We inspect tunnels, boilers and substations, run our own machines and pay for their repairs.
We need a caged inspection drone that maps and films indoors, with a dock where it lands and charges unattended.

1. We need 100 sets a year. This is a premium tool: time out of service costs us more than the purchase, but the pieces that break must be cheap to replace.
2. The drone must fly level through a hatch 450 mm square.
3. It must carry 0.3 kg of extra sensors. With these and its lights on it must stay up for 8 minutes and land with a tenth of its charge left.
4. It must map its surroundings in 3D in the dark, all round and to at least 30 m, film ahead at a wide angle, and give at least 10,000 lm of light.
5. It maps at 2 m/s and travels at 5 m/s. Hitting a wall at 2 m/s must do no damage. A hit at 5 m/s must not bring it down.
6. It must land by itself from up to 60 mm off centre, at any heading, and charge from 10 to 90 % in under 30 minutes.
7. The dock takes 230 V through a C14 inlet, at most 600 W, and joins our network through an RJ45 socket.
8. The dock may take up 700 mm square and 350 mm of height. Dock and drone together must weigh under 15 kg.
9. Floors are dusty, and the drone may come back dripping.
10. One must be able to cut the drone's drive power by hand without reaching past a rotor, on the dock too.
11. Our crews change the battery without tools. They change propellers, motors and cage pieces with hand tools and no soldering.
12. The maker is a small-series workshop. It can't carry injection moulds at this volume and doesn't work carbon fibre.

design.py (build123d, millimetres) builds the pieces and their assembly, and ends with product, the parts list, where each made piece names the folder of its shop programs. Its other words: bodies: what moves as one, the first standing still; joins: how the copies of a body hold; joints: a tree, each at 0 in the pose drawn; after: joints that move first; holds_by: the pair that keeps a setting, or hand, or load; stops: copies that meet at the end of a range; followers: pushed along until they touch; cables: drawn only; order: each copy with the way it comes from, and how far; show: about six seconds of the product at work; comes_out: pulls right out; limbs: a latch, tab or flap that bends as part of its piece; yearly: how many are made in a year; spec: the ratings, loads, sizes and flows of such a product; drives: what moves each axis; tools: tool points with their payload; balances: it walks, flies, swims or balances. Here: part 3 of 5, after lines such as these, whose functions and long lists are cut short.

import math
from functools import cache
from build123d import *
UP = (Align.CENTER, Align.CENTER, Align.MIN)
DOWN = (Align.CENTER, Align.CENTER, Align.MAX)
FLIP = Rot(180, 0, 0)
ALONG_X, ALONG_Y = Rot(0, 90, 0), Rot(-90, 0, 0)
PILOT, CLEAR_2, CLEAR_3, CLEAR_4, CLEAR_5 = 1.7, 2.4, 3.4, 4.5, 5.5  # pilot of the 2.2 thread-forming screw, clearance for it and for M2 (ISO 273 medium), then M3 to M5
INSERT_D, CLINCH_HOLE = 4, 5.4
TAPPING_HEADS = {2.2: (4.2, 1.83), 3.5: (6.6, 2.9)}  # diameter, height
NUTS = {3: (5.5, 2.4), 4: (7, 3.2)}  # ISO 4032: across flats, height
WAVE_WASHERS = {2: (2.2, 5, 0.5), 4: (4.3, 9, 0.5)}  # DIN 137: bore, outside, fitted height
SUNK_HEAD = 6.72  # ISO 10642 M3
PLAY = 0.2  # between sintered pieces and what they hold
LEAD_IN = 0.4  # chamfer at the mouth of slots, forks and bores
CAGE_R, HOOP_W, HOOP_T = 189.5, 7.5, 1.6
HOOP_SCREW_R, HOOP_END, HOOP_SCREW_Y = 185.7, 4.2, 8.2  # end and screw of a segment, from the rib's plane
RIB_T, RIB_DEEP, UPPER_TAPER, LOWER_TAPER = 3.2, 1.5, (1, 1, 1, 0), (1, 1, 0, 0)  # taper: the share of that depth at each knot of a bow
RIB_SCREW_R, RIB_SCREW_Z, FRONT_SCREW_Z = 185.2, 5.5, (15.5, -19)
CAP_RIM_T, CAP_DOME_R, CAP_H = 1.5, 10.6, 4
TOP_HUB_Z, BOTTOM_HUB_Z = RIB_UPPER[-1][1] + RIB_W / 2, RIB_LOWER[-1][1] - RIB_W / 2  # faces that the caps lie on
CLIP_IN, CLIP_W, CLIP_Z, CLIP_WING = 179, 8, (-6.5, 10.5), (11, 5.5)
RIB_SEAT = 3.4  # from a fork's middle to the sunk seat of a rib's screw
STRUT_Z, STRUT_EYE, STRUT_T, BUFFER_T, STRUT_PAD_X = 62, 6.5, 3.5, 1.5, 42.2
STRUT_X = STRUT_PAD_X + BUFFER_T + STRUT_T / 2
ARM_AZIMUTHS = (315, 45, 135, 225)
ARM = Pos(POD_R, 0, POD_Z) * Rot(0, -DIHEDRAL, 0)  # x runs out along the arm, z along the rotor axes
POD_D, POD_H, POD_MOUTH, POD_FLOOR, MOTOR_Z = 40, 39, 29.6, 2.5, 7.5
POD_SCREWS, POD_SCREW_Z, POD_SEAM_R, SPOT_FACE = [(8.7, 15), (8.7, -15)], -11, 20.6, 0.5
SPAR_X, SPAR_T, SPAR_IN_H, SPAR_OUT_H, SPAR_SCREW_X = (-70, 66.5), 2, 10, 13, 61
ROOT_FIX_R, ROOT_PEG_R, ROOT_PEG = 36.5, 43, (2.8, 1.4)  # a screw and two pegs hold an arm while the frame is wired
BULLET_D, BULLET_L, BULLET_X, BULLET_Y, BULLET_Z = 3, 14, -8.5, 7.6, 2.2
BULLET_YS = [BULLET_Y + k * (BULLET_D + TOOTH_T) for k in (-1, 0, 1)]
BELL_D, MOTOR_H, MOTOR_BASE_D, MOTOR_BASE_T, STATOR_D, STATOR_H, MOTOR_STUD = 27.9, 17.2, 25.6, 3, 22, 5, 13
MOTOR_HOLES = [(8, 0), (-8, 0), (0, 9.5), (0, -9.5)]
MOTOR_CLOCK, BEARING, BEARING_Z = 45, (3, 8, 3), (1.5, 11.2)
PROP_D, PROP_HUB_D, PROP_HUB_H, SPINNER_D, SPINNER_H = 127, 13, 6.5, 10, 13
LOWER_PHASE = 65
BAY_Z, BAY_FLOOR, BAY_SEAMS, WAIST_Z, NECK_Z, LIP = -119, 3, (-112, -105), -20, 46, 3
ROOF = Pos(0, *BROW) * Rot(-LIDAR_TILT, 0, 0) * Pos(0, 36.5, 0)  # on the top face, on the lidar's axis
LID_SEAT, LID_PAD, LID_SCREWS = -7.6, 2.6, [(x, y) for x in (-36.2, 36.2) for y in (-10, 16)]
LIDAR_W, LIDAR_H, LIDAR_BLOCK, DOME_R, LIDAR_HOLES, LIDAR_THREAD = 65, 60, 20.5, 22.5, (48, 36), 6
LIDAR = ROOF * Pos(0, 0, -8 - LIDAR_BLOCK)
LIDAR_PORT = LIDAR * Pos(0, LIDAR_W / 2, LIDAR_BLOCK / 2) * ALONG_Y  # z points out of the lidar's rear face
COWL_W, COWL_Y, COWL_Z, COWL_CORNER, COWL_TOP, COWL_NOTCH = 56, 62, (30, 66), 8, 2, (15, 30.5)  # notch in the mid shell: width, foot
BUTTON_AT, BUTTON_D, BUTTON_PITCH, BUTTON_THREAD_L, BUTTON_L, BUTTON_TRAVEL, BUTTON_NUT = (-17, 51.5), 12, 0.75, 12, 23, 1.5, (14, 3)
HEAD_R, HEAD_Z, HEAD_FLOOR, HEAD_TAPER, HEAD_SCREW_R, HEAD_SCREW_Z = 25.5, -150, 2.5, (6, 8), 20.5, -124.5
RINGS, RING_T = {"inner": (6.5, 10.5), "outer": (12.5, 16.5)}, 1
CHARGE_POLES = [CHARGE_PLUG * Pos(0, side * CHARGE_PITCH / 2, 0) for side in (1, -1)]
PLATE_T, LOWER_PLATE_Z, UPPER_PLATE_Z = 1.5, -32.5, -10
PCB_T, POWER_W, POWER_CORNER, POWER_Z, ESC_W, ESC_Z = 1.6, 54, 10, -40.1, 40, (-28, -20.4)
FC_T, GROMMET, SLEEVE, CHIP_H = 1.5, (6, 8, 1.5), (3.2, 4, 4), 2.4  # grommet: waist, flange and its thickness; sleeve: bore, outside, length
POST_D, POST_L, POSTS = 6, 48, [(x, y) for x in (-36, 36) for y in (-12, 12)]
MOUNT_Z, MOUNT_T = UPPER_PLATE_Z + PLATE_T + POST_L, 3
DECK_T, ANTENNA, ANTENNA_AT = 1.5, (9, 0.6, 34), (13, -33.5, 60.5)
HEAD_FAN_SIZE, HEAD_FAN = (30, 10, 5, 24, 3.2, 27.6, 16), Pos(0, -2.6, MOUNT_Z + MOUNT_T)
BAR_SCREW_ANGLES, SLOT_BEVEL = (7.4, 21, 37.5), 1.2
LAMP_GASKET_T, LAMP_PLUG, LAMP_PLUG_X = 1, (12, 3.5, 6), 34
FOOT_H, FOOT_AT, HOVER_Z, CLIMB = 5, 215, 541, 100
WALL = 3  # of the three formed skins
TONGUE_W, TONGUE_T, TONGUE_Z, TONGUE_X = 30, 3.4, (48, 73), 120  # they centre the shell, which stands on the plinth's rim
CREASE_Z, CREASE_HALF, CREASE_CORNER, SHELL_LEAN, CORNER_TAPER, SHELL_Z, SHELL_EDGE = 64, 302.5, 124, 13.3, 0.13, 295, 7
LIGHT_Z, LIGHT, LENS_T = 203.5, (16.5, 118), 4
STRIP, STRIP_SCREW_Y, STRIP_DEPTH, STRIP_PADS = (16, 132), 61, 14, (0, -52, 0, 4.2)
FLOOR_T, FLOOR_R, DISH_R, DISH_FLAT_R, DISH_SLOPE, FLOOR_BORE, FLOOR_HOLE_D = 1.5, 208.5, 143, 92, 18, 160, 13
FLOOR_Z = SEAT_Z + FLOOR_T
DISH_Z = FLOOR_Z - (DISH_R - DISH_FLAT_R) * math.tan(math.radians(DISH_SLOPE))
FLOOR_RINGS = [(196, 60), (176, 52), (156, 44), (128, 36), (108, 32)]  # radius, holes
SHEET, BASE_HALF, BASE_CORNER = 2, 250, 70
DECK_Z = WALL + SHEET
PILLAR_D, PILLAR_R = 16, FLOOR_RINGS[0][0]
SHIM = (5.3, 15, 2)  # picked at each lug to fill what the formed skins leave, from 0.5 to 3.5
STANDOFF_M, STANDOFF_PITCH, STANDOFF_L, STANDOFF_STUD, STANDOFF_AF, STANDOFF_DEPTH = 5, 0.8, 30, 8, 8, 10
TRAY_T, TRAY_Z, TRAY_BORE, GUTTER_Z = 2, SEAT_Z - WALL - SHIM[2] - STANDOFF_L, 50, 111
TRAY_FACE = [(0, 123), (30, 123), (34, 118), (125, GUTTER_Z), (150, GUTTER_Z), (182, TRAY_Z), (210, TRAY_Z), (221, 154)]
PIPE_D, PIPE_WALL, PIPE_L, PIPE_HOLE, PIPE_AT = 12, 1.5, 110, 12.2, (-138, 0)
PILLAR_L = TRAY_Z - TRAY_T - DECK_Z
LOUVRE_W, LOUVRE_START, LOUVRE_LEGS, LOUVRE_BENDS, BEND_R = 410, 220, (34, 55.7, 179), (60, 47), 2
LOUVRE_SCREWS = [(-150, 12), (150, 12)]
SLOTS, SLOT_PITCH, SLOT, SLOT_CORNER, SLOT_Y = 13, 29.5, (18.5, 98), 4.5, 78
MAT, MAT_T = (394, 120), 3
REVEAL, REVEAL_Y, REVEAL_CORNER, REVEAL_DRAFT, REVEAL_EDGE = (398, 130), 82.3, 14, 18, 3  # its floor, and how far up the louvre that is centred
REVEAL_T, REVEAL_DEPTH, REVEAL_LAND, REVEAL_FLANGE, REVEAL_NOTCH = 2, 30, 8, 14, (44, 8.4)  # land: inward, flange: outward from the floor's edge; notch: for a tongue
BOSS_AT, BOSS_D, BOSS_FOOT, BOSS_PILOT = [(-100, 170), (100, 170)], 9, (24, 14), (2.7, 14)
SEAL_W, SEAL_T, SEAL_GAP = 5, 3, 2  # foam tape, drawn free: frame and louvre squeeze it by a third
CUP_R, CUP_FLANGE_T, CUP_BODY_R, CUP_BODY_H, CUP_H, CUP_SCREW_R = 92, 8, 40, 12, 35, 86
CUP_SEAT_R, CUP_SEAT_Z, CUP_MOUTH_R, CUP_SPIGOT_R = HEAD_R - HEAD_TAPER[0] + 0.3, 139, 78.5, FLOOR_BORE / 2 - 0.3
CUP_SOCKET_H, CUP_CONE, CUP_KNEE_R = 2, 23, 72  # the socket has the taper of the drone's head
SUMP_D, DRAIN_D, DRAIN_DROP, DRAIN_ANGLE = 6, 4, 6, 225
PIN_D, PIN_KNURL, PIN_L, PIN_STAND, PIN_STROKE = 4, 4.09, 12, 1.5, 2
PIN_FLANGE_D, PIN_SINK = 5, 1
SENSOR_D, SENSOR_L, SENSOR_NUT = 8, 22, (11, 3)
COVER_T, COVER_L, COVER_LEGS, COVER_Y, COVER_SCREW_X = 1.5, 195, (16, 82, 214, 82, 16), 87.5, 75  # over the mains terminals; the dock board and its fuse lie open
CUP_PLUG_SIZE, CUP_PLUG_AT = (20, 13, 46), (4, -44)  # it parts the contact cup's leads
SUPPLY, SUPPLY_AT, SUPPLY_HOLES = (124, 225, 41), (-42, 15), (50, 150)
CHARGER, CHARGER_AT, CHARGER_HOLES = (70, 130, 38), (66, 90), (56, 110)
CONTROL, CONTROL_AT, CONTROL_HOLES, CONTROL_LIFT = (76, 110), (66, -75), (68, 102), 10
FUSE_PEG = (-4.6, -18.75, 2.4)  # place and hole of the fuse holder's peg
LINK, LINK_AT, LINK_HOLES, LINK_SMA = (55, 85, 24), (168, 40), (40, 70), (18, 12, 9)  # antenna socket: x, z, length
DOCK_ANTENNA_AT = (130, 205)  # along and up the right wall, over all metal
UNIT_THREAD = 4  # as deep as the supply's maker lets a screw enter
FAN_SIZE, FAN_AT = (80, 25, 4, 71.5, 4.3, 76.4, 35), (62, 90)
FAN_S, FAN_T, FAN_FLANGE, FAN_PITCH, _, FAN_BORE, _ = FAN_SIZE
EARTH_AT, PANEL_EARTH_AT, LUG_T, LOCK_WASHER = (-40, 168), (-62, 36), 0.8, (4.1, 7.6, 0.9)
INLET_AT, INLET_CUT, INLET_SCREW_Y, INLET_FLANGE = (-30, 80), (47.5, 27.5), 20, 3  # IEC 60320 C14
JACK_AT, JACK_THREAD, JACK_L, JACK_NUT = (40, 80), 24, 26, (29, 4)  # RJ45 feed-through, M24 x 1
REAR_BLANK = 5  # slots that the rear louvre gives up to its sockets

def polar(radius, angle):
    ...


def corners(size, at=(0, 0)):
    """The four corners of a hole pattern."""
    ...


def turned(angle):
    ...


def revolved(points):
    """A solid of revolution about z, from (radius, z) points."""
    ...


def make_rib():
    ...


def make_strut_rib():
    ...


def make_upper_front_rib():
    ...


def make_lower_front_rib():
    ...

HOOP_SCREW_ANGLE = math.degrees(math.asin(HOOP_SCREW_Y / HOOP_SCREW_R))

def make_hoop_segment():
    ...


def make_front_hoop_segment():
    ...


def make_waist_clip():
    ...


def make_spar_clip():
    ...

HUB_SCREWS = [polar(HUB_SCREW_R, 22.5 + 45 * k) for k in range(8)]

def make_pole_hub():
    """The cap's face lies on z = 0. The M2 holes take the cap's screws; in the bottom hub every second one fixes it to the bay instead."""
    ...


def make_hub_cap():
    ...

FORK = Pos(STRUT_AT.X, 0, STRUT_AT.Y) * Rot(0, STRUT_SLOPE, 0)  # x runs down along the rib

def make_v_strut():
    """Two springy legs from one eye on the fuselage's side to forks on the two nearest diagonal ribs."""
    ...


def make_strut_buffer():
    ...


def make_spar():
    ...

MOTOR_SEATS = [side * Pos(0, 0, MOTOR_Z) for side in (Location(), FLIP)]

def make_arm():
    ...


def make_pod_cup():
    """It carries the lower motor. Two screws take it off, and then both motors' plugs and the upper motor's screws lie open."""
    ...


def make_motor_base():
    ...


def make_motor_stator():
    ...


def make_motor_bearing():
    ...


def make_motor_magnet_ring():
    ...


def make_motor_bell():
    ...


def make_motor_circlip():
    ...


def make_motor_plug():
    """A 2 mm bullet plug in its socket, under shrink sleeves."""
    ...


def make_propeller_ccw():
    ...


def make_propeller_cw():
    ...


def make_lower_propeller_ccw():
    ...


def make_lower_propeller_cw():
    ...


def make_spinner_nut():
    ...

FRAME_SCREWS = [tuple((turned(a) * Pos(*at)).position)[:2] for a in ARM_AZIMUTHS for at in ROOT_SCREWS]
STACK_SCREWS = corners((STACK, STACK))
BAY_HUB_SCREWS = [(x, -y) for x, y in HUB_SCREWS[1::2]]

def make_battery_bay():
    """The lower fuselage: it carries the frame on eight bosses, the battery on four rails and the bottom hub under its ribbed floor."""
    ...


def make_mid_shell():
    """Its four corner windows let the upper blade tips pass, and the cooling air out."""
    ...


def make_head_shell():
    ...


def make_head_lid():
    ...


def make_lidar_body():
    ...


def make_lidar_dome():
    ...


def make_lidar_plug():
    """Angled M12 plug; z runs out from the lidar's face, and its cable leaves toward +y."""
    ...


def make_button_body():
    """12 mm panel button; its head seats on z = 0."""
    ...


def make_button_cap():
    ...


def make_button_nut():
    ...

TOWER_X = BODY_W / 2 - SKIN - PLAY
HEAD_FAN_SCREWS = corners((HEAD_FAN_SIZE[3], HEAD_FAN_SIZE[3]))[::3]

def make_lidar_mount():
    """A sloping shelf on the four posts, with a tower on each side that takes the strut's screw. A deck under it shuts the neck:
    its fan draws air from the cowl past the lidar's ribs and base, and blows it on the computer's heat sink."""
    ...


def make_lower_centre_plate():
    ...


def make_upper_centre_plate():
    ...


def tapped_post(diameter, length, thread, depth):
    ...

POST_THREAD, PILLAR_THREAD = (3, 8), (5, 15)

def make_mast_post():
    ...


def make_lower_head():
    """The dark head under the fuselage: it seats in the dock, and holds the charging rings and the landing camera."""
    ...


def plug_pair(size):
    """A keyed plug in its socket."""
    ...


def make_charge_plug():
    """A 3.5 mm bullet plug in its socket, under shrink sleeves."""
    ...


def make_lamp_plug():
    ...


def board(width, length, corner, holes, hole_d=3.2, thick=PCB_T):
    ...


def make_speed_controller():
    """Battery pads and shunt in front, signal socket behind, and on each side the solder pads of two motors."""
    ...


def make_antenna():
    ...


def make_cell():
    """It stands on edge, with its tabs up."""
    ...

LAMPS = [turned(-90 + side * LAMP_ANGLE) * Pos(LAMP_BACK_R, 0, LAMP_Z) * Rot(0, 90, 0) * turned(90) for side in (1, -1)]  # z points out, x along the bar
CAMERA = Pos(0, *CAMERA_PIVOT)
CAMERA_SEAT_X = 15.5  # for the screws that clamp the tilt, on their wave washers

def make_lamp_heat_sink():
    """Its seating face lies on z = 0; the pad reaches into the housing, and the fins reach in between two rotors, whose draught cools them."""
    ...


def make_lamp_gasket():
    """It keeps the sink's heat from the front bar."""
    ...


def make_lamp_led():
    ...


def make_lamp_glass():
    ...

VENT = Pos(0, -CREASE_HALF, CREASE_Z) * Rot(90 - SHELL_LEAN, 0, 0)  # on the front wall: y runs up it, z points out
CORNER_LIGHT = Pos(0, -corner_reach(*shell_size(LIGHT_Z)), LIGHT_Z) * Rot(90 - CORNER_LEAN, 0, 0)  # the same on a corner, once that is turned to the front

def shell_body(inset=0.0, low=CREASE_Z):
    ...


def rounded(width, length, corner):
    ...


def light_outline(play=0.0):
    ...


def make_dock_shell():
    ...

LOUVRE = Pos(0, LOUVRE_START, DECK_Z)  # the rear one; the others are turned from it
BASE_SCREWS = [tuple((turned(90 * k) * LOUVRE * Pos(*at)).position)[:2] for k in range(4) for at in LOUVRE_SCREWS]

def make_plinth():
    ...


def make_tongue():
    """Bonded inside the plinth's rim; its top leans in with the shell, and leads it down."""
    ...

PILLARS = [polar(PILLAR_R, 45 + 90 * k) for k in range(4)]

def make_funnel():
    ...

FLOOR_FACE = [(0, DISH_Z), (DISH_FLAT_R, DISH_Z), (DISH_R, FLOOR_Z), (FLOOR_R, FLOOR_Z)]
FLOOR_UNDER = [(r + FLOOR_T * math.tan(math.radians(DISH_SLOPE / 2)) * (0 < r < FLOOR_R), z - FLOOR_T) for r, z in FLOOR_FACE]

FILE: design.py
CUP_SCREWS = [polar(CUP_SCREW_R, 22.5 + 90 * k) for k in range(4)]


def floor_holes():
    """Air holes in rings; the outer ring leaves room for the pillars' screws."""
    return [polar(radius, 45 + 360 * k / count) for radius, count in FLOOR_RINGS for k in range(count) if radius != PILLAR_R or k % (count // 4)]


def make_bowl_floor():
    with BuildPart() as floor:
        add(revolved([*FLOOR_UNDER, *FLOOR_FACE[::-1]]))
        Cylinder(FLOOR_BORE / 2, 3 * FLOOR_Z, mode=Mode.SUBTRACT)
        for places, d in ((floor_holes(), FLOOR_HOLE_D), (PILLARS, CLEAR_5), (CUP_SCREWS, CLEAR_3)):
            with Locations(*places):
                Cylinder(d / 2, 3 * FLOOR_Z, mode=Mode.SUBTRACT)
    return floor.part


def make_pillar():
    return tapped_post(PILLAR_D, PILLAR_L, *PILLAR_THREAD)


def make_standoff():
    """Its stud clamps the drip tray to a pillar."""
    with BuildPart() as standoff:
        Cylinder(0.59 * STANDOFF_AF, STANDOFF_L, align=UP)
        chamfer(standoff.edges().filter_by(GeomType.CIRCLE), 0.08 * STANDOFF_AF)  # turned ends, which cut the hexagon's corners
        with BuildSketch():
            RegularPolygon(STANDOFF_AF / 2, 6, major_radius=False, rotation=30)
        extrude(amount=STANDOFF_L, mode=Mode.INTERSECT)
        with Locations((0, 0, STANDOFF_L)):
            Cylinder(STANDOFF_M / 2, STANDOFF_DEPTH, align=DOWN, mode=Mode.SUBTRACT)
        Cylinder(STANDOFF_M / 2 - 0.65 * STANDOFF_PITCH, 1.5 * STANDOFF_PITCH, align=DOWN)  # undercut
        with Locations((0, 0, -1.5 * STANDOFF_PITCH)):
            Cylinder(STANDOFF_M / 2, STANDOFF_STUD - 1.5 * STANDOFF_PITCH, align=DOWN)
        chamfer(standoff.edges().group_by(Axis.Z)[0], 0.6 * STANDOFF_PITCH)
    return standoff.part


TRAY_ROOM = [*TRAY_FACE, (TRAY_FACE[-1][0] + 10, TRAY_FACE[-1][1] + 10), (0, TRAY_FACE[-1][1] + 10)]  # over the face, to 10 above its rim


def make_drip_tray():
    """What falls through the bowl leaves by the drain pipe; the rotors' wash spills over its rim, and the pins' leads rise through its collar."""
    with BuildPart() as tray:
        with BuildSketch(Plane.XZ):
            Polygon(*TRAY_ROOM, align=None)
            offset(amount=TRAY_T, kind=Kind.INTERSECTION)
            Polygon(*TRAY_ROOM, align=None, mode=Mode.SUBTRACT)
            with Locations((TRAY_BORE / 2, 0)):
                Rectangle(BASE_HALF, TRAY_FACE[-1][1], align=Align.MIN, mode=Mode.INTERSECT)
        revolve(axis=Axis.Z)
        for places, d in ((PILLARS, CLEAR_5), ([PIPE_AT], PIPE_HOLE)):
            with Locations(*places):
                Cylinder(d / 2, 3 * TRAY_Z, mode=Mode.SUBTRACT)
    return tray.part


def make_drain_pipe():
    with BuildPart() as pipe:
        Cylinder(PIPE_D / 2, PIPE_L, align=DOWN)
        Cylinder(PIPE_D / 2 - PIPE_WALL, PIPE_L, align=DOWN, mode=Mode.SUBTRACT)
    return pipe.part


# ================================================================ corner lights

HOUSING_GAP = 0.15  # for the adhesive


def make_light_lens():
    with BuildPart() as lens:
        extrude(light_outline(0.3), amount=LENS_T)
    return lens.part


def make_light_housing():
    """Bonded into the shell's corner: it backs the lens and carries the LED strip."""
    with BuildPart() as housing:
        with BuildSketch(Plane.XY.offset(-STRIP_DEPTH)):
            RectangleRounded(LIGHT[0] + 16, LIGHT[1] + 20, 6)
        extrude(amount=STRIP_DEPTH)
        add((turned(45) * CORNER_LIGHT).inverse() * shell_body(WALL + HOUSING_GAP), mode=Mode.INTERSECT)
        extrude(Pos(0, 0, -LENS_T) * light_outline(), amount=LENS_T, mode=Mode.SUBTRACT)
        extrude(light_outline(1.5), amount=-STRIP_DEPTH, mode=Mode.SUBTRACT)
        with Locations(*[(side * (LIGHT[0] / 2 + 6), 0, -STRIP_DEPTH) for side in (1, -1)]):
            Box(8, 200, STRIP_DEPTH - 7, align=UP, mode=Mode.SUBTRACT)
        with Locations((0, STRIP_SCREW_Y, -STRIP_DEPTH), (0, -STRIP_SCREW_Y, -STRIP_DEPTH)):
            Cylinder(PILOT / 2, 6.5, align=UP, mode=Mode.SUBTRACT)
    return housing.part


STRIP_HOLES = [(0, STRIP_SCREW_Y), (0, -STRIP_SCREW_Y)]


def make_light_strip():
    return board(*STRIP, 2, STRIP_HOLES, CLEAR_2)


# ================================================================ dock chassis


def leg_places(legs, bends, thick):
    """Where each flat leg of a folded sheet starts: on its underside, with y along it."""
    places = [Location()]
    for length, angle in zip(legs, bends):
        centre = thick + BEND_R if angle > 0 else -BEND_R
        places.append(places[-1] * Pos(0, length, centre) * Rot(angle, 0, 0) * Pos(0, 0, -centre))
    return places


def folded(width, legs, bends, thick, openings):
    """A sheet folded across its width; openings gives the sketch that is cut from a leg, by the leg's number."""
    with BuildPart() as sheet:
        for k, (place, length) in enumerate(zip(leg_places(legs, bends, thick), legs)):
            with BuildSketch(Plane(place)):
                Rectangle(width, length, align=(Align.CENTER, Align.MIN))
                if k in openings:
                    add(openings[k], mode=Mode.SUBTRACT)
            extrude(amount=thick)
            if k < len(bends):
                with BuildSketch(Plane(place * Pos(0, length, thick / 2) * Rot(90, 0, 0))):
                    Rectangle(width, thick)
                centre = Plane(place * Pos(0, length, thick + BEND_R if bends[k] > 0 else -BEND_R))
                revolve(axis=Axis(centre.origin, centre.x_dir * math.copysign(1, bends[k])), revolution_arc=abs(bends[k]))
    return sheet.part


def round_holes(places, d):
    with BuildSketch() as holes:
        with Locations(*places):
            Circle(d / 2)
    return holes.sketch


INLET_SCREWS = [(INLET_AT[0], INLET_AT[1] + side * INLET_SCREW_Y) for side in (1, -1)]


def slot_places(rear):
    return [(k * SLOT_PITCH, SLOT_Y) for k in range(-(SLOTS // 2), SLOTS // 2 + 1) if not rear or abs(k) > REAR_BLANK // 2]


def louvre_openings(rear):
    with BuildSketch() as face:
        with Locations(*slot_places(rear)):
            RectangleRounded(*SLOT, SLOT_CORNER)
        add(round_holes(BOSS_AT, CLEAR_4))
        if rear:
            with Locations(INLET_AT):
                RectangleRounded(*INLET_CUT, 2)
            add([round_holes(INLET_SCREWS, CLEAR_3), round_holes([JACK_AT], JACK_THREAD + 0.4)])
    earth = {1: round_holes([PANEL_EARTH_AT], CLEAR_4)} if rear else {}  # masked from the paint
    return {0: round_holes(LOUVRE_SCREWS, CLINCH_HOLE), **earth, 2: face.sketch}


def make_louvre():
    return folded(LOUVRE_W, LOUVRE_LEGS, LOUVRE_BENDS, SHEET, louvre_openings(False))


def make_rear_louvre():
    return folded(LOUVRE_W, LOUVRE_LEGS, LOUVRE_BENDS, SHEET, louvre_openings(True))


PANEL = LOUVRE * leg_places(LOUVRE_LEGS, LOUVRE_BENDS, SHEET)[-1]  # on the rear louvre's outer face; z points into the dock
WINDOW = PANEL * Rot(0, 180, 0)  # the same, with z pointing out


@cache
def behind_wall(inset=0.0):
    """The room inside the shell, seen from the louvre's face."""
    return WINDOW.inverse() * shell_body(WALL + HOUSING_GAP + inset, CREASE_Z - 40)


def reveal_outline(more):
    return Pos(0, REVEAL_Y) * rounded(REVEAL[0] + 2 * more, REVEAL[1] + 2 * more, REVEAL_CORNER + more)


def reveal_room(wall=0.0):
    with BuildPart() as room:
        floor = reveal_outline(wall * math.tan(math.radians(45 - REVEAL_DRAFT / 2)))
        extrude(Pos(0, 0, SEAL_GAP + REVEAL_T - wall) * floor, amount=REVEAL_DEPTH, taper=-REVEAL_DRAFT)
        fillet(room.edges().group_by(Axis.Z)[0], REVEAL_EDGE + wall)
    return room.part


def flange_outline():
    with BuildSketch() as outline:
        add(reveal_outline(REVEAL_FLANGE))
        with Locations(*[(side * TONGUE_X, REVEAL_Y - REVEAL[1] / 2 - REVEAL_FLANGE) for side in (1, -1)]):
            RectangleRounded(REVEAL_NOTCH[0], 2 * REVEAL_NOTCH[1], 6, mode=Mode.SUBTRACT)
    return outline.sketch


def make_window_frame():
    """A pan whose flange is bonded into the shell. Its floor is cut out, but for a land that carries the seal."""
    with BuildPart() as frame:
        extrude(flange_outline(), amount=REVEAL_DEPTH)
        add(behind_wall(REVEAL_T), mode=Mode.SUBTRACT)
        add(reveal_room(REVEAL_T))
        add(reveal_room(), mode=Mode.SUBTRACT)
        add(behind_wall(), mode=Mode.INTERSECT)
        extrude(reveal_outline(-REVEAL_LAND), amount=REVEAL_DEPTH, mode=Mode.SUBTRACT)
    return frame.part


def make_window_seal():
    with BuildPart() as seal:
        with BuildSketch(Plane.XY.offset(SEAL_GAP / 2)):
            add(reveal_outline(SEAL_W - REVEAL_LAND))
            add(reveal_outline(-REVEAL_LAND), mode=Mode.SUBTRACT)
        extrude(amount=SEAL_T / 2, both=True)
    return seal.part


def make_window_boss():
    """Bonded to the wall over the frame. The louvre is screwed against its end, which sets how far the seal is squeezed."""
    here = Pos(*BOSS_AT[0]).inverse()
    with BuildPart() as boss:
        extrude(rounded(*BOSS_FOOT, 3), amount=REVEAL_DEPTH)
        add(here * behind_wall(REVEAL_T), mode=Mode.SUBTRACT)
        Cylinder(BOSS_D / 2, REVEAL_DEPTH, align=UP)
        add(here * behind_wall(), mode=Mode.INTERSECT)
        Cylinder(BOSS_PILOT[0] / 2, BOSS_PILOT[1], align=UP, mode=Mode.SUBTRACT)
    return boss.part


REAR_MAT_W = (SLOTS - REAR_BLANK) // 2 * SLOT_PITCH + 6
REAR_MAT_X = (SLOTS + REAR_BLANK) / 4 * SLOT_PITCH


def filter_mat(width):
    with BuildPart() as mat:
        extrude(rounded(width, MAT[1], 5), amount=MAT_T)
    return mat.part


def make_filter_mat():
    return filter_mat(MAT[0])


def make_rear_filter_mat():
    return filter_mat(REAR_MAT_W)


COVER_BENDS = (90, -90, -90, 90)
COVER_SPAN = 2 * COVER_LEGS[0] + COVER_LEGS[2] + 4 * BEND_R + 2 * COVER_T
COVER = Pos(COVER_SPAN / 2, COVER_Y, DECK_Z) * turned(90)
COVER_LEG = [COVER * place for place in leg_places(COVER_LEGS, COVER_BENDS, COVER_T)]
COVER_NUTS = [COVER_LEG[k] * Pos(side * COVER_SCREW_X, y) for k, y in ((0, 7), (4, COVER_LEGS[4] - 7)) for side in (1, -1)]
COVER_SCREWS = [tuple(place.position)[:2] for place in COVER_NUTS]
FAN = Pos(*FAN_AT, COVER_LEG[2].position.Z - FAN_T)
FAN_SCREWS = corners((FAN_PITCH, FAN_PITCH))


def cover_openings():
    x, y, _ = (COVER_LEG[2].inverse() * FAN).position
    with BuildSketch() as top:
        with Locations((x, y)):
            for k in range(-4, 5):  # finger-proof slots over the fan
                with Locations((0, 8 * k)):
                    SlotOverall(2 * math.sqrt((FAN_BORE / 2 - 1) ** 2 - (8 * k) ** 2), 5.5)
        add(round_holes(corners((FAN_PITCH, FAN_PITCH), (x, y)), CLEAR_4))
    feet = {k: round_holes([(side * COVER_SCREW_X, at) for side in (1, -1)], CLINCH_HOLE) for k, at in ((0, 7), (4, COVER_LEGS[4] - 7))}
    return {**feet, 2: top.sketch}


def make_mains_cover():
    return folded(COVER_L, COVER_LEGS, COVER_BENDS, COVER_T, cover_openings())


UNIT_SCREWS = [*corners(SUPPLY_HOLES, SUPPLY_AT), *corners(CHARGER_HOLES, CHARGER_AT), *corners(LINK_HOLES, LINK_AT)]
CONTROL_SCREWS = corners(CONTROL_HOLES, CONTROL_AT)


def make_base_plate():
    with BuildPart() as plate:
        with BuildSketch():
            RectangleRounded(2 * BASE_HALF, 2 * BASE_HALF, BASE_CORNER)
            for places, d in (([*BASE_SCREWS, *UNIT_SCREWS, *COVER_SCREWS, EARTH_AT], CLEAR_4), (PILLARS, CLEAR_5), (CONTROL_SCREWS, CLEAR_3), ([PIPE_AT], PIPE_D + 2)):
                add(round_holes(places, d), mode=Mode.SUBTRACT)
        extrude(amount=SHEET)
    return plate.part


CUP_TOP = DISH_Z - FLOOR_T
CUP_DEPTH = CUP_TOP - CUP_SEAT_Z
CUP_BACK = [(CUP_BODY_R, -CUP_H), (CUP_BODY_R, CUP_BODY_H - CUP_H), (CUP_MOUTH_R, -CUP_FLANGE_T), (CUP_R, -CUP_FLANGE_T)]
CUP_SOCKET_R = CUP_SEAT_R + CUP_SOCKET_H * HEAD_TAPER[0] / HEAD_TAPER[1]
CUP_KNEE_H = CUP_SOCKET_H + (CUP_KNEE_R - CUP_SOCKET_R) * math.tan(math.radians(CUP_CONE))
CUP_FACE = [(CUP_MOUTH_R, FLOOR_T), (CUP_KNEE_R, CUP_KNEE_H - CUP_DEPTH), (CUP_SOCKET_R, CUP_SOCKET_H - CUP_DEPTH), (CUP_SEAT_R, -CUP_DEPTH)]
CUP_DRAIN = turned(DRAIN_ANGLE) * Pos(CUP_BODY_R, 0, -CUP_DEPTH - DRAIN_DROP) * ALONG_X  # its mouth, outside the tray's collar
SENSOR_AT = polar(sum(RINGS["outer"]) / 2, 45)  # under the outer ring, whose metal it senses
PINS = [polar(sum(RINGS["inner"]) / 2, a) for a in (0, 180)] + [polar(sum(RINGS["outer"]) / 2, a) for a in (90, 270)]


def make_contact_cup():
    """Its flange lies on z = 0, under the bowl floor. The funnel leaves the drone 51.5 off centre at most, and from there on its foot is over the cone,
    which passes 1 under the ribs, and whose slope of 0.42 beats a friction of 0.35. Held level as its thrust fades, it slides into a socket that centres it to 0.3.
    Only there do the pins reach the rings, two to each, at any heading."""
    with BuildPart() as cup:
        spigot = [(CUP_R, 0), (CUP_SPIGOT_R, 0), (CUP_SPIGOT_R, FLOOR_T - LEAD_IN), (CUP_SPIGOT_R - LEAD_IN, FLOOR_T)]
        add(revolved([(0, -CUP_H), *CUP_BACK, *spigot, *CUP_FACE, (0, -CUP_DEPTH)]))
        for places, d in ((PINS, PIN_D), ([SENSOR_AT], SENSOR_D), (CUP_SCREWS, 3)):
            with Locations(*places):
                Cylinder(d / 2, 3 * CUP_H, mode=Mode.SUBTRACT)
        with Locations(*[(*at, -CUP_DEPTH) for at in PINS]):
            Cylinder((PIN_FLANGE_D + PLAY) / 2, 2 * PIN_SINK, mode=Mode.SUBTRACT)
        with Locations((0, 0, -CUP_DEPTH)):
            Cylinder(SUMP_D / 2, DRAIN_DROP + DRAIN_D / 2, align=DOWN, mode=Mode.SUBTRACT)
        with Locations(CUP_DRAIN):
            Cylinder(DRAIN_D / 2, CUP_BODY_R, align=DOWN, mode=Mode.SUBTRACT)
    return cup.part


def make_pin_barrel():
    """A solder tail, and a knurled barrel that is pressed into the cup down to its flange."""
    barrel = [(PIN_D / 2 - 0.1, -PIN_L), (PIN_KNURL / 2, -PIN_L + 1), (PIN_KNURL / 2, -PIN_SINK), (PIN_FLANGE_D / 2, -PIN_SINK), (PIN_FLANGE_D / 2, -0.2)]
    return revolved([(0, -PIN_L - 4), (1.2, -PIN_L - 4), (1.2, -PIN_L), *barrel, (1.3, -0.2), (1.3, -1), (1.6, -1), (1.6, -9), (0, -9)])


def make_pin_plunger():
    return revolved([(0, -5), (1.55, -5), (1.55, -1), (1.25, -1), (1.25, PIN_STAND - 0.5), (0.75, PIN_STAND), (0, PIN_STAND)])


def make_seat_sensor():
    return revolved([(0, -SENSOR_L), (SENSOR_D / 2, -SENSOR_L), (SENSOR_D / 2, -1), (0, -1)])


def make_seat_sensor_nut():
    return hexagon_nut(SENSOR_D, *SENSOR_NUT)


def make_cup_plug():
    return plug_pair(CUP_PLUG_SIZE)


def make_dock_board():
    with BuildPart() as part:
        add(board(*CONTROL, 3, corners(CONTROL_HOLES)))
        with Locations(FUSE_PEG[:2]):
            Cylinder(FUSE_PEG[2] / 2, 3 * PCB_T, mode=Mode.SUBTRACT)
    return part.part


def cased_unit(size, holes):
    """A bought unit in a case, with four M4 holes in its base."""
    with BuildPart() as unit:
        Box(*size, align=UP)
        fillet(unit.edges().filter_by(Axis.Z), 2)
        with Locations(*corners(holes)):
            Cylinder(2, UNIT_THREAD, align=UP, mode=Mode.SUBTRACT)
    return unit.part


SUPPLY_TERMINALS = [(-38 + 9.5 * k, SUPPLY[1] / 2 - 8, SUPPLY[2] - 13) for k in range(9)]  # L, N, earth, three minus, three plus


def make_power_supply():
    with BuildPart() as supply:
        add(cased_unit(SUPPLY, SUPPLY_HOLES))
        with Locations(*SUPPLY_TERMINALS):
            Box(8, 16.5, 14, align=UP, mode=Mode.SUBTRACT)
            Cylinder(3.3, 2.5, align=UP)
        with BuildSketch(Plane.XY.offset(SUPPLY[2])):
            with Locations((0, 30)):
                with GridLocations(10, 0, 11, 1):
                    SlotOverall(90, 4, rotation=90)
            with Locations((0, -70)):
                for r in (30, 23, 16):
                    Circle(r)
                    Circle(r - 4, mode=Mode.SUBTRACT)
        extrude(amount=-1, mode=Mode.SUBTRACT)
    return supply.part


def make_charger():
    with BuildPart() as charger:
        add(cased_unit(CHARGER, CHARGER_HOLES))
        with Locations((0, 0, CHARGER[2])):
            with GridLocations(7, 0, 9, 1):
                Box(4.5, CHARGER[1], 12, align=DOWN, mode=Mode.SUBTRACT)
        with Locations((0, CHARGER[1] / 2, 14), (0, -CHARGER[1] / 2, 14)):
            Box(30, 16, 14)  # input and output terminals
    return charger.part


def make_link_unit():
    with BuildPart() as unit:
        add(cased_unit(LINK, LINK_HOLES))
        with Locations((0, LINK[1] / 2, 12)):
            Box(12, 20, 9, mode=Mode.SUBTRACT)
        with Locations(Pos(LINK_SMA[0], LINK[1] / 2, LINK_SMA[1]) * ALONG_Y):
            Cylinder(3.2, LINK_SMA[2], align=UP)  # SMA socket
    return unit.part


def fan_frame(side, thick, flange, pitch, hole, mouth, hub):
    """The struts lie on z = 0, where the air leaves."""
    with BuildPart() as frame:
        with BuildSketch(Plane.XY, Plane.XY.offset(thick - flange)):
            RectangleRounded(side, side, 3)
        extrude(amount=flange)
        Cylinder(side / 2 - 0.2, thick, align=UP)
        Cylinder(mouth / 2, thick, align=UP, mode=Mode.SUBTRACT)
        Cylinder(hub / 2, thick / 8, align=UP)
        with PolarLocations((hub + mouth) / 4, 4):
            Box((mouth - hub) / 2 + 1, side / 20, thick / 8, align=UP)
        with Locations(*corners((pitch, pitch))):
            Cylinder(hole / 2, thick, align=UP, mode=Mode.SUBTRACT)
    return frame.part


def fan_rotor(side, thick, flange, pitch, hole, mouth, hub):
    with BuildPart() as blade:
        for radius, lean in ((hub / 2 - 1, 48), (mouth / 2 + 1, 32)):
            with BuildSketch(Plane((radius, 0, 0.56 * thick), (0, *polar(1, lean)), (1, 0, 0))):
                Rectangle(0.54 * thick / math.sin(math.radians(lean)), thick / 20)
        loft()
        Cylinder(0.485 * mouth, 3 * thick, mode=Mode.INTERSECT)
    with BuildPart() as rotor:
        with Locations((0, 0, thick / 8 + 0.3)):
            Cylinder(hub / 2, 0.8 * thick, align=UP)
        with PolarLocations(0, 7):
            add(blade.part)
    return rotor.part


def make_fan_frame():
    return fan_frame(*FAN_SIZE)


def make_fan_rotor():
    return fan_rotor(*FAN_SIZE)


def make_head_fan_frame():
    return fan_frame(*HEAD_FAN_SIZE)


def make_head_fan_rotor():
    return fan_rotor(*HEAD_FAN_SIZE)


INLET_DEPTH = 24


def make_mains_inlet():
    """IEC 60320 C14 inlet with fuse drawer and rocker switch; its flange seats on z = 0."""
    with BuildPart() as inlet:
        with BuildSketch():
            RectangleRounded(51.5, 31, 2)
            SlotCenterToCenter(2 * INLET_SCREW_Y, 10, rotation=90)
            add(round_holes([(0, INLET_SCREW_Y), (0, -INLET_SCREW_Y)], CLEAR_3), mode=Mode.SUBTRACT)
        extrude(amount=INLET_FLANGE)
        with Locations((0, INLET_SCREW_Y, INLET_FLANGE), (0, -INLET_SCREW_Y, INLET_FLANGE)):
            Cone(0, SUNK_HEAD / 2, SUNK_HEAD / 2, align=DOWN, mode=Mode.SUBTRACT)
        extrude(rounded(INLET_CUT[0] - 0.4, INLET_CUT[1] - 0.4, 2.3), amount=-INLET_DEPTH)
        with BuildSketch(Plane.XY.offset(3)):
            Polygon((-21.8, -12.3), (-10.2, -12.3), (-5.2, -7.3), (-5.2, 7.3), (-10.2, 12.3), (-21.8, 12.3), align=None)
        extrude(amount=-16.5, mode=Mode.SUBTRACT)
        with Locations((-15.5, 7, -14), (-15.5, -7, -14), (-11.5, 0, -14)):
            Box(4, 2, 15.5, align=UP)
        with Locations((0.3, 0, 3)):
            Box(7, 23, 1.6)  # fuse drawer
        with Locations(Pos(14, 0, 3) * Rot(9, 0, 0)):
            Box(12.6, 17.6, 5)  # rocker
        with Locations(*[(0, y, -INLET_DEPTH) for y in (-7, 0, 7)]):
            Box(4.8, 0.8, 8, align=DOWN)
    return inlet.part


def make_inlet_boot():
    """Insulating boot, stretched over the inlet's body and tabs; it starts behind the panel."""
    with BuildPart() as boot:
        extrude(Pos(0, 0, -8) * rounded(INLET_CUT[0] + 2.6, INLET_CUT[1] + 2.6, 3.5), amount=-34)
        extrude(rounded(INLET_CUT[0] - 2.2, INLET_CUT[1] - 2.2, 2), amount=-40.5, mode=Mode.SUBTRACT)
        with Locations((0, 0, -41)):
            Box(11, 22, 4, mode=Mode.SUBTRACT)
    return boot.part


def make_network_socket():
    """RJ45 feed-through; its flange seats on z = 0."""
    with BuildPart() as socket:
        Cylinder(14, 2.5, align=UP)
        Cylinder(JACK_THREAD / 2, JACK_L, align=DOWN)
        with Locations((0, 0, 2.5), (0, 0, -JACK_L)):
            Box(12, 9, 24, mode=Mode.SUBTRACT)
    return socket.part


def make_network_socket_nut():
    return hexagon_nut(JACK_THREAD, *JACK_NUT)


# ================================================================ standard parts


@cache
def screw(d, length, head_d, head_h, kind):
    """The bearing face lies on z = 0, the shank points down."""
    tip, point = (0.8 * d, 0.1 * d) if kind == "tapping" else (0.12 * d, 0.38 * d)
    rim = {"button": 0.15, "cap": 0.9}.get(kind, 0.5) * head_h
    crown = {"button": 0.22, "cap": 0.45}.get(kind, 0.32) * head_d
    with BuildPart() as part:
        with BuildSketch(Plane.XZ):
            with BuildLine():
                Polyline((crown, head_h), (0, head_h), (0, -length), (point, -length), (d / 2, tip - length), (d / 2, 0), (head_d / 2, 0), (head_d / 2, rim))
                TangentArc((crown, head_h), (head_d / 2, rim), tangent=(1, -0.2))
            make_face()
        revolve(axis=Axis.Z)
        with BuildSketch(Plane.XY.offset(head_h)):
            if kind in ("button", "cap"):
                RegularPolygon(0.38 * d if kind == "button" else 0.48 * d, 6)
            else:
                Rectangle(d, 0.25 * d)
                Rectangle(0.25 * d, d)
        extrude(amount=-0.6 * head_h, mode=Mode.SUBTRACT)
    return part.part


def make_tapping_screw(length, d=2.2):
    return screw(d, length, *TAPPING_HEADS[d], "tapping")


def make_pan_screw(length):
    return screw(2, length, 4, 1.6, "pan")


def make_button_screw(d, length):
    return screw(d, length, 1.9 * d, 0.55 * d, "button")


def make_cap_screw(length):
    return screw(3, length, 5.5, 3, "cap")


def make_countersunk_screw(length):
    with BuildPart() as part:
        add(revolved([(0, 0), (0, -length), (1.15, -length), (1.5, 0.35 - length), (1.5, 1.5 - SUNK_HEAD / 2), (SUNK_HEAD / 2, 0)]))
        with BuildSketch():
            RegularPolygon(1, 6, major_radius=False)
        extrude(amount=-1.1, mode=Mode.SUBTRACT)
    return part.part


def hexagon_nut(d, flats, height):
    with BuildPart() as nut:
        with BuildSketch():
            RegularPolygon(flats / 2, 6, major_radius=False)
            Circle(d / 2, mode=Mode.SUBTRACT)
        extrude(amount=height)
    return nut.part


def make_nut(d):
    return hexagon_nut(d, *NUTS[d])


def make_washer(hole, outside, thick):
    return revolved([(hole / 2, 0), (outside / 2, 0), (outside / 2, thick), (hole / 2, thick)])


def make_spacer(length, hole=3.2):
    return make_washer(hole, 6, length)


def make_insert(length):
    return revolved([(1.5, -length), (INSERT_D / 2, -length), (INSERT_D / 2, 0), (1.5, 0)])


def make_clinch_nut():
    return revolved([(2, -0.9), (CLINCH_HOLE / 2, -0.9), (CLINCH_HOLE / 2, 0), (3.95, 0), (3.95, 2), (2, 2)])


def make_grommet():
    inside, waist, flange, lip = SLEEVE[1] / 2, GROMMET[0] / 2, GROMMET[1] / 2, GROMMET[2]
    return revolved([(inside, -lip), (flange, -lip), (flange, 0), (waist, 0), (waist, FC_T), (flange, FC_T), (flange, FC_T + lip), (inside, FC_T + lip)])


def make_foot():
    return revolved([(0, -FOOT_H), (8.5, -FOOT_H), (10, 0), (0, 0)])


def make_earth_lug():
    with BuildPart() as lug:
        with BuildSketch():
            Circle(4.25)
            Rectangle(8, 3.4, align=(Align.MIN, Align.CENTER))
            Circle(2.15, mode=Mode.SUBTRACT)
        extrude(amount=LUG_T)
        with Locations(Pos(7, 0, 2.45) * ALONG_X):
            Cylinder(2.45, 11, align=UP)
    return lug.part


# ================================================================ places

DOCK = Pos(0, 0, FOOT_H)
DRONE = DOCK * Pos(0, 0, HOVER_Z)
UPRIGHT, SPAR_UPRIGHT = (Rot(90, 0, 0) * Pos(0, 0, -thick / 2) for thick in (RIB_T, SPAR_T))  # they stand a flat rib or spar on its edge
ARM_SIDES = [DRONE * turned(a) for a in ARM_AZIMUTHS]
RIB_SIDES = [DRONE * turned(a) for a in (0, 90, 180)]
STRUT_SIDES = [DRONE * turned(a) for a in (0, 180)]
FRONT = DRONE * turned(-90)
ARMS = [side * ARM for side in ARM_SIDES]
MOTORS = [arm * seat * turned(MOTOR_CLOCK) for arm in ARMS for seat in MOTOR_SEATS]  # upper and lower in turn
PROP_SEATS = [Pos(0, 0, MOTOR_Z + MOTOR_H), Pos(0, 0, -MOTOR_Z - MOTOR_H - PROP_HUB_H) * turned(LOWER_PHASE)]
PROPS = [arm * seat for arm in ARMS for seat in PROP_SEATS]
HANDS = [(-1) ** (k // 2 + k + 1) for k in range(len(PROPS))]  # 1 turns anticlockwise, seen from above
POLES = [DRONE * Pos(0, 0, TOP_HUB_Z), DRONE * Pos(0, 0, BOTTOM_HUB_Z) * FLIP]
HOOP_LEVEL = Pos(0, 0, -HOOP_T / 2)
ACROSS_RIB, ACROSS_SPAR = (ALONG_Y * Pos(0, 0, seat) for seat in (RIB_SEAT, CLIP_W / 2))
HOOP_SCREWS = [side * Pos(*polar(HOOP_SCREW_R, way * HOOP_SCREW_ANGLE), HOOP_T / 2) for side in [*ARM_SIDES, *RIB_SIDES] for way in (1, -1)]
BAR_SCREWS = [FRONT * Pos(*polar(HOOP_SCREW_R, way * a), HOOP_T / 2) for way in (1, -1) for a in BAR_SCREW_ANGLES]
RIB_SCREWS = [side * Pos(RIB_SCREW_R, 0, RIB_SCREW_Z) * ACROSS_RIB for side in [*ARM_SIDES, *RIB_SIDES]]
RIB_SCREWS += [FRONT * Pos(RIB_SCREW_R, 0, z) * ACROSS_RIB for z in FRONT_SCREW_Z]
FORK_SCREWS = [side * FORK * ACROSS_RIB for side in ARM_SIDES]
ANTENNAS = [DRONE * Pos(side * ANTENNA_AT[0], *ANTENNA_AT[1:]) for side in (1, -1)]
BUTTON = DRONE * Pos(*BUTTON_AT, COWL_Z[1])
WIRED_SIDES = (1, -1, 1, -1)  # the side of each spar, away from the drone's nose or tail, along which its motor and lamp leads run
LAMP_ARMS = (0, 3)
LAMP_PLUGS = [ARMS[k] * Pos(LAMP_PLUG_X - LAMP_PLUG[0] / 2, WIRED_SIDES[k] * (SPAR_T + LAMP_PLUG[1]) / 2, 0) * ALONG_X * turned(90 + 90 * WIRED_SIDES[k]) for k in LAMP_ARMS]
CABLE_TIE = ARMS[0] * Pos(LAMP_PLUG_X, 0, 0) * ALONG_X * turned(90)

MOTOR_PLUGS = [arm * Pos(BULLET_X, side * y, up * BULLET_Z) * ALONG_X for arm, side in zip(ARMS, WIRED_SIDES) for up in (1, -1) for y in BULLET_YS]
SINKS = [DRONE * lamp * Pos(0, 0, -LAMP_GASKET_T) for lamp in LAMPS]
CAMERA_SCREWS = [DRONE * CAMERA * turned(a) * Pos(CAMERA_SEAT_X, 0, 0) * ALONG_X for a in (0, 180)]


def stack(*levels):
    return [DRONE * Pos(*at, z) for z in levels for at in STACK_SCREWS]


WALLS = [DOCK * turned(90 * k) for k in range(4)]  # rear, left, front, right
LOUVRES = [wall * LOUVRE for wall in WALLS]
PANELS = [wall * PANEL for wall in WALLS]
INLET, JACK = (PANELS[0] * Pos(*at) * Rot(0, 180, 0) for at in (INLET_AT, JACK_AT))
LIGHTS = [DOCK * turned(45 + 90 * k) * CORNER_LIGHT for k in range(4)]
STRIPS = [light * Pos(0, 0, -STRIP_DEPTH - PCB_T) for light in LIGHTS]
DECK = DOCK * Pos(0, 0, DECK_Z)
EARTH_STUDS = [DECK * Pos(*EARTH_AT) * turned(90), LOUVRES[0] * leg_places(LOUVRE_LEGS, LOUVRE_BENDS, SHEET)[1] * Pos(*PANEL_EARTH_AT, SHEET)]
CUP_SEAT = DOCK * Pos(0, 0, CUP_SEAT_Z)
CUP_PLUG = DECK * Pos(*CUP_PLUG_AT, SUPPLY[2] + CUP_PLUG_SIZE[1] / 2) * Rot(90, 0, 0)  # it lies on the supply; z points away from the cup
DOCK_BOARD = DECK * Pos(*CONTROL_AT, CONTROL_LIFT)
POWER_BOARD = DRONE * Pos(0, 0, POWER_Z)
DOCK_ANTENNA = DOCK * turned(90) * VENT * Pos(*DOCK_ANTENNA_AT, -WALL) * Rot(90, 0, 0)


def under_deck(places):
    return [DOCK * Pos(*at, WALL) * FLIP for at in places]


if __name__ == "__main__":
    short_tapper, long_tapper = make_tapping_screw(6.5), make_tapping_screw(9.5)
    plain_rib, strut_rib, hoop_segment, front_hoop_segment = make_rib(), make_strut_rib(), make_hoop_segment(), make_front_hoop_segment()
    waist_clip, spar_clip, pole_hub, hub_cap = make_waist_clip(), make_spar_clip(), make_pole_hub(), make_hub_cap()
    v_strut, strut_buffer, spar, mast_post = make_v_strut(), make_strut_buffer(), make_spar(), make_mast_post()
    bare_arm, pod_cup = make_arm(), make_pod_cup()
    motor_base, motor_stator, motor_bearing = make_motor_base(), make_motor_stator(), make_motor_bearing()
    motor_bell, motor_magnet_ring, motor_circlip = make_motor_bell(), make_motor_magnet_ring(), make_motor_circlip()
    propeller_ccw, propeller_cw, spinner_nut = make_propeller_ccw(), make_propeller_cw(), make_spinner_nut()
    lower_propeller_ccw, lower_propeller_cw = make_lower_propeller_ccw(), make_lower_propeller_cw()
    speed_controller, antenna, cell, grommet = make_speed_controller(), make_antenna(), make_cell(), make_grommet()
    lamp_heat_sink, lamp_led, lamp_glass = make_lamp_heat_sink(), make_lamp_led(), make_lamp_glass()
    lamp_gasket, lamp_plug, tongue, standoff = make_lamp_gasket(), make_lamp_plug(), make_tongue(), make_standoff()
    spacer_3, spacer_6, spacer_8, board_pillar = make_spacer(3), make_spacer(6), make_spacer(8), make_spacer(CONTROL_LIFT, 3)
    frame_insert, short_insert, clinch_nut = make_insert(6), make_insert(4), make_clinch_nut()
    louvre, side_filter_mat, rear_filter_mat, pillar, foot = make_louvre(), make_filter_mat(), make_rear_filter_mat(), make_pillar(), make_foot()
    window_frame, window_seal, window_boss, motor_plug = make_window_frame(), make_window_seal(), make_window_boss(), make_motor_plug()
    light_lens, light_housing, light_strip = make_light_lens(), make_light_housing(), make_light_strip()
    pin_barrel, pin_plunger, nut_3, nut_4 = make_pin_barrel(), make_pin_plunger(), make_nut(3), make_nut(4)

    assembly = Compound(children=[
        # Dock: skins
        DOCK * make_plinth(),  # Plinth-1
        *[DOCK * turned(90 * k) * Pos(side * TONGUE_X, 0, 0) * tongue for k in range(4) for side in (1, -1)],  # Tongue
        DOCK * make_dock_shell(),  # Dock shell-1
        DOCK_ANTENNA * antenna,  # Dock antenna-1
        DOCK * make_funnel(),  # Funnel-1
        DOCK * make_bowl_floor(),  # Bowl floor-1
        *[DOCK * Pos(*at) * foot for at in corners((2 * FOOT_AT, 2 * FOOT_AT))],  # Foot
        *[light * Pos(0, 0, -LENS_T) * light_lens for light in LIGHTS],  # Light lens
        *[light * light_housing for light in LIGHTS],  # Light housing
        *[strip * light_strip for strip in STRIPS],  # Light strip
        *[strip * Pos(*at) * FLIP * short_tapper for strip in STRIPS for at in STRIP_HOLES],  # Strip screw
        *[wall * WINDOW * window_frame for wall in WALLS],  # Window frame
        *[wall * WINDOW * window_seal for wall in WALLS],  # Window seal
        *[wall * WINDOW * Pos(*at) * window_boss for wall in WALLS for at in BOSS_AT],  # Window boss
        *[panel * Pos(*at, SHEET) * make_tapping_screw(13, 3.5) for panel in PANELS for at in BOSS_AT],  # Window screw
        # Dock: chassis
        DOCK * Pos(0, 0, WALL) * make_base_plate(),  # Base plate-1
        LOUVRES[0] * make_rear_louvre(),  # Rear louvre-1
        *[place * louvre for place in LOUVRES[1:]],  # Louvre
        *[PANELS[0] * Pos(side * REAR_MAT_X, SLOT_Y, SHEET) * rear_filter_mat for side in (1, -1)],  # Rear filter mat
        *[panel * Pos(0, SLOT_Y, SHEET) * side_filter_mat for panel in PANELS[1:]],  # Filter mat
        *[place * Pos(*at, SHEET) * clinch_nut for place in LOUVRES for at in LOUVRE_SCREWS],  # Louvre nut
        *[DOCK * Pos(*at) * FLIP * make_button_screw(4, 10) for at in BASE_SCREWS],  # Louvre screw
        *[DECK * Pos(*at) * pillar for at in PILLARS],  # Pillar
        *[place * make_button_screw(5, 16) for place in under_deck(PILLARS)],  # Pillar screw
        DOCK * make_drip_tray(),  # Drip tray-1
        DOCK * Pos(*PIPE_AT, GUTTER_Z) * make_drain_pipe(),  # Drain pipe-1
        *[DOCK * Pos(*at, TRAY_Z) * standoff for at in PILLARS],  # Standoff
        *[DOCK * Pos(*at, TRAY_Z + STANDOFF_L) * make_washer(*SHIM) for at in PILLARS],  # Shim
        *[DOCK * Pos(*at, FLOOR_Z) * make_button_screw(5, 12) for at in PILLARS],  # Floor screw
        DOCK * COVER * make_mains_cover(),  # Mains cover-1
        *[DOCK * place * Pos(0, 0, COVER_T) * clinch_nut for place in COVER_NUTS],  # Cover nut
        *[place * make_button_screw(4, 6) for place in under_deck(COVER_SCREWS)],  # Cover screw
        # Dock: electrics
        DECK * Pos(*SUPPLY_AT) * make_power_supply(),  # Power supply-1
        DECK * Pos(*CHARGER_AT) * make_charger(),  # Charger-1
        DECK * Pos(*LINK_AT) * make_link_unit(),  # Network link-1
        *[place * make_washer(*WAVE_WASHERS[4]) for place in under_deck(UNIT_SCREWS)],  # Unit washer
        *[place * Pos(0, 0, WAVE_WASHERS[4][2]) * make_button_screw(4, 6) for place in under_deck(UNIT_SCREWS)],  # Unit screw
        DOCK_BOARD * make_dock_board(),  # Dock board-1
        *[DECK * Pos(*at) * board_pillar for at in CONTROL_SCREWS],  # Board pillar
        *[place * make_button_screw(3, 6) for place in under_deck(CONTROL_SCREWS)],  # Board pillar screw
        *[DOCK_BOARD * Pos(*at, PCB_T) * make_button_screw(3, 6) for at in corners(CONTROL_HOLES)],  # Board screw
        DOCK * FAN * make_fan_frame(),  # Fan frame-1
        DOCK * FAN * make_fan_rotor(),  # Fan rotor-1
        *[DOCK * FAN * Pos(*at, FAN_T + COVER_T) * make_button_screw(4, 10) for at in FAN_SCREWS],  # Fan screw
        *[DOCK * FAN * Pos(*at, FAN_T - FAN_FLANGE) * FLIP * nut_4 for at in FAN_SCREWS],  # Fan nut
        INLET * make_mains_inlet(),  # Mains inlet-1
        INLET * make_inlet_boot(),  # Inlet boot-1
        *[INLET * Pos(0, side * INLET_SCREW_Y, INLET_FLANGE) * make_countersunk_screw(8) for side in (1, -1)],  # Inlet screw
        *[INLET * Pos(0, side * INLET_SCREW_Y, -SHEET) * FLIP * nut_3 for side in (1, -1)],  # Inlet nut
        JACK * make_network_socket(),  # Network socket-1
        JACK * Pos(0, 0, -SHEET) * FLIP * make_network_socket_nut(),  # Network socket nut-1
        *[stud * Pos(0, 0, -SHEET) * FLIP * make_button_screw(4, 12) for stud in EARTH_STUDS],  # Earth stud
        *[stud * Pos(0, 0, z) * nut_4 for stud in EARTH_STUDS for z in (0, NUTS[4][1] + LUG_T + LOCK_WASHER[2])],  # Earth nut
        *[stud * Pos(0, 0, NUTS[4][1]) * make_earth_lug() for stud in EARTH_STUDS],  # Earth lug
        *[stud * Pos(0, 0, NUTS[4][1] + LUG_T) * make_washer(*LOCK_WASHER) for stud in EARTH_STUDS],  # Earth washer
        DOCK * Pos(0, 0, CUP_TOP) * make_contact_cup(),  # Contact cup-1
        *[DOCK * Pos(*at, DISH_Z) * make_button_screw(3, 8) for at in CUP_SCREWS],  # Cup screw
        *[CUP_SEAT * Pos(*at) * pin_barrel for at in PINS],  # Pin barrel
        *[CUP_SEAT * Pos(*at) * pin_plunger for at in PINS],  # Pin plunger
        CUP_SEAT * Pos(*SENSOR_AT) * make_seat_sensor(),  # Seat sensor-1
        DOCK * Pos(*SENSOR_AT, CUP_TOP - CUP_H) * FLIP * make_seat_sensor_nut(),  # Seat sensor nut-1
        CUP_PLUG * make_cup_plug(),  # Cup plug-1
        # Drone: cage
        *[side * UPRIGHT * plain_rib for side in RIB_SIDES],  # Rib
        *[side * UPRIGHT * strut_rib for side in ARM_SIDES],  # Strut rib
        FRONT * UPRIGHT * make_upper_front_rib(),  # Upper front rib-1
        FRONT * UPRIGHT * make_lower_front_rib(),  # Lower front rib-1
        *[FRONT * turned(45 * k) * HOOP_LEVEL * hoop_segment for k in range(1, 7)],  # Hoop segment
        *[FRONT * side * HOOP_LEVEL * front_hoop_segment for side in (Location(), FLIP)],  # Front hoop segment
        *[side * waist_clip for side in RIB_SIDES],  # Waist clip
        *[side * spar_clip for side in ARM_SIDES],  # Spar clip
        *[place * short_tapper for place in HOOP_SCREWS],  # Hoop screw
        *[place * long_tapper for place in RIB_SCREWS],  # Rib screw
        *[pole * pole_hub for pole in POLES],  # Pole hub
        *[pole * hub_cap for pole in POLES],  # Hub cap
        *[pole * Pos(*at, CAP_RIM_T) * make_pan_screw(6) for k, pole in enumerate(POLES) for at in HUB_SCREWS[:: k + 1]],  # Cap screw
        *[DRONE * Pos(*at, BAY_Z + BAY_FLOOR) * make_pan_screw(10) for at in BAY_HUB_SCREWS],  # Hub screw
        *[side * v_strut for side in STRUT_SIDES],  # V strut
        *[side * Pos(STRUT_PAD_X, 0, STRUT_Z) * ALONG_X * strut_buffer for side in STRUT_SIDES],  # Strut buffer
        *[side * Pos(STRUT_X + STRUT_T / 2, 0, STRUT_Z) * ALONG_X * make_button_screw(3, 10) for side in STRUT_SIDES],  # Strut screw
        *[side * Pos(TOWER_X, 0, STRUT_Z) * ALONG_X * short_insert for side in STRUT_SIDES],  # Strut insert
        *[place * long_tapper for place in FORK_SCREWS],  # Fork screw
        # Drone: arms and rotors
        *[arm * bare_arm for arm in ARMS],  # Arm
        *[arm * pod_cup for arm in ARMS],  # Pod cup
        *[arm * SPAR_UPRIGHT * spar for arm in ARMS],  # Spar
        *[arm * Pos(*at, POD_SCREW_Z) * FLIP * make_tapping_screw(16) for arm in ARMS for at in POD_SCREWS],  # Pod screw
        *[arm * Pos(SPAR_SCREW_X, 0, 0) * ACROSS_SPAR * long_tapper for arm in ARMS],  # Spar screw
        *[side * Pos(ROOT_FIX_R, 0, LOWER_PLATE_Z) * FLIP * short_tapper for side in ARM_SIDES],  # Root screw
        *[motor * motor_base for motor in MOTORS],  # Motor base
        *[motor * motor_stator for motor in MOTORS],  # Motor stator
        *[motor * Pos(0, 0, z) * motor_bearing for motor in MOTORS for z in BEARING_Z],  # Motor bearing
        *[motor * motor_bell for motor in MOTORS],  # Motor bell
        *[motor * motor_magnet_ring for motor in MOTORS],  # Motor magnet ring
        *[motor * motor_circlip for motor in MOTORS],  # Motor circlip
        *[motor * Pos(*at, SPOT_FACE - POD_FLOOR) * FLIP * make_button_screw(3, 5) for motor in MOTORS for at in MOTOR_HOLES],  # Motor screw
        *[place * motor_plug for place in MOTOR_PLUGS],  # Motor plug
        *[place * propeller_ccw for place, hand in zip(PROPS[::2], HANDS[::2]) if hand > 0],  # Propeller CCW
        *[place * propeller_cw for place, hand in zip(PROPS[::2], HANDS[::2]) if hand < 0],  # Propeller CW
        *[place * lower_propeller_ccw for place, hand in zip(PROPS[1::2], HANDS[1::2]) if hand > 0],  # Lower propeller CCW
        *[place * lower_propeller_cw for place, hand in zip(PROPS[1::2], HANDS[1::2]) if hand < 0],  # Lower propeller CW
        *[motor * Pos(0, 0, MOTOR_H + PROP_HUB_H) * spinner_nut for motor in MOTORS],  # Spinner nut
        # Drone: fuselage and frame
        DRONE * make_battery_bay(),  # Battery bay-1
        DRONE * make_mid_shell(),  # Mid shell-1
        DRONE * make_head_shell(),  # Head shell-1
        BUTTON * make_button_body(),  # Button body-1
        BUTTON * make_button_cap(),  # Button cap-1
        BUTTON * Pos(0, 0, -COWL_TOP) * FLIP * make_button_nut(),  # Button nut-1
        DRONE * make_head_lid(),  # Head lid-1
        *[DRONE * ROOF * Pos(*at, LID_SEAT) * long_tapper for at in LID_SCREWS],  # Lid screw
        DRONE * Pos(0, 0, LOWER_PLATE_Z) * make_lower_centre_plate(),  # Lower centre plate-1
        DRONE * Pos(0, 0, UPPER_PLATE_Z) * make_upper_centre_plate(),  # Upper centre plate-1
        *[DRONE * Pos(*at, LOWER_PLATE_Z) * frame_insert for at in FRAME_SCREWS],  # Frame insert
        *[DRONE * Pos(*at, UPPER_PLATE_Z + PLATE_T) * make_cap_screw(30) for at in FRAME_SCREWS],  # Frame screw
        *[DRONE * Pos(*at, UPPER_PLATE_Z + PLATE_T) * mast_post for at in POSTS],  # Mast post
        *[DRONE * Pos(*at, UPPER_PLATE_Z) * FLIP * make_button_screw(3, 8) for at in POSTS],  # Post screw
        DRONE * make_lidar_mount(),  # Lidar mount-1
        *[DRONE * Pos(*at, MOUNT_Z + MOUNT_T) * make_button_screw(3, 8) for at in POSTS],  # Mount screw
        DRONE * LIDAR * make_lidar_body(),  # Lidar body-1
        DRONE * LIDAR * make_lidar_dome(),  # Lidar dome-1
        *[DRONE * LIDAR * Pos(*at, -MOUNT_T) * FLIP * make_button_screw(3, 8) for at in corners(LIDAR_HOLES)],  # Lidar screw
        DRONE * LIDAR_PORT * make_lidar_plug(),  # Lidar plug-1
        DRONE * HEAD_FAN * make_head_fan_frame(),  # Head fan frame-1
        DRONE * HEAD_FAN * make_head_fan_rotor(),  # Head fan rotor-1
        *[DRONE * HEAD_FAN * Pos(*at, HEAD_FAN_SIZE[1]) * make_tapping_screw(16) for at in HEAD_FAN_SCREWS],  # Head fan screw
        DRONE * make_lower_head(),  # Lower head-1
        *[DRONE * pole * make_charge_plug() for pole in CHARGE_POLES],  # Charge plug
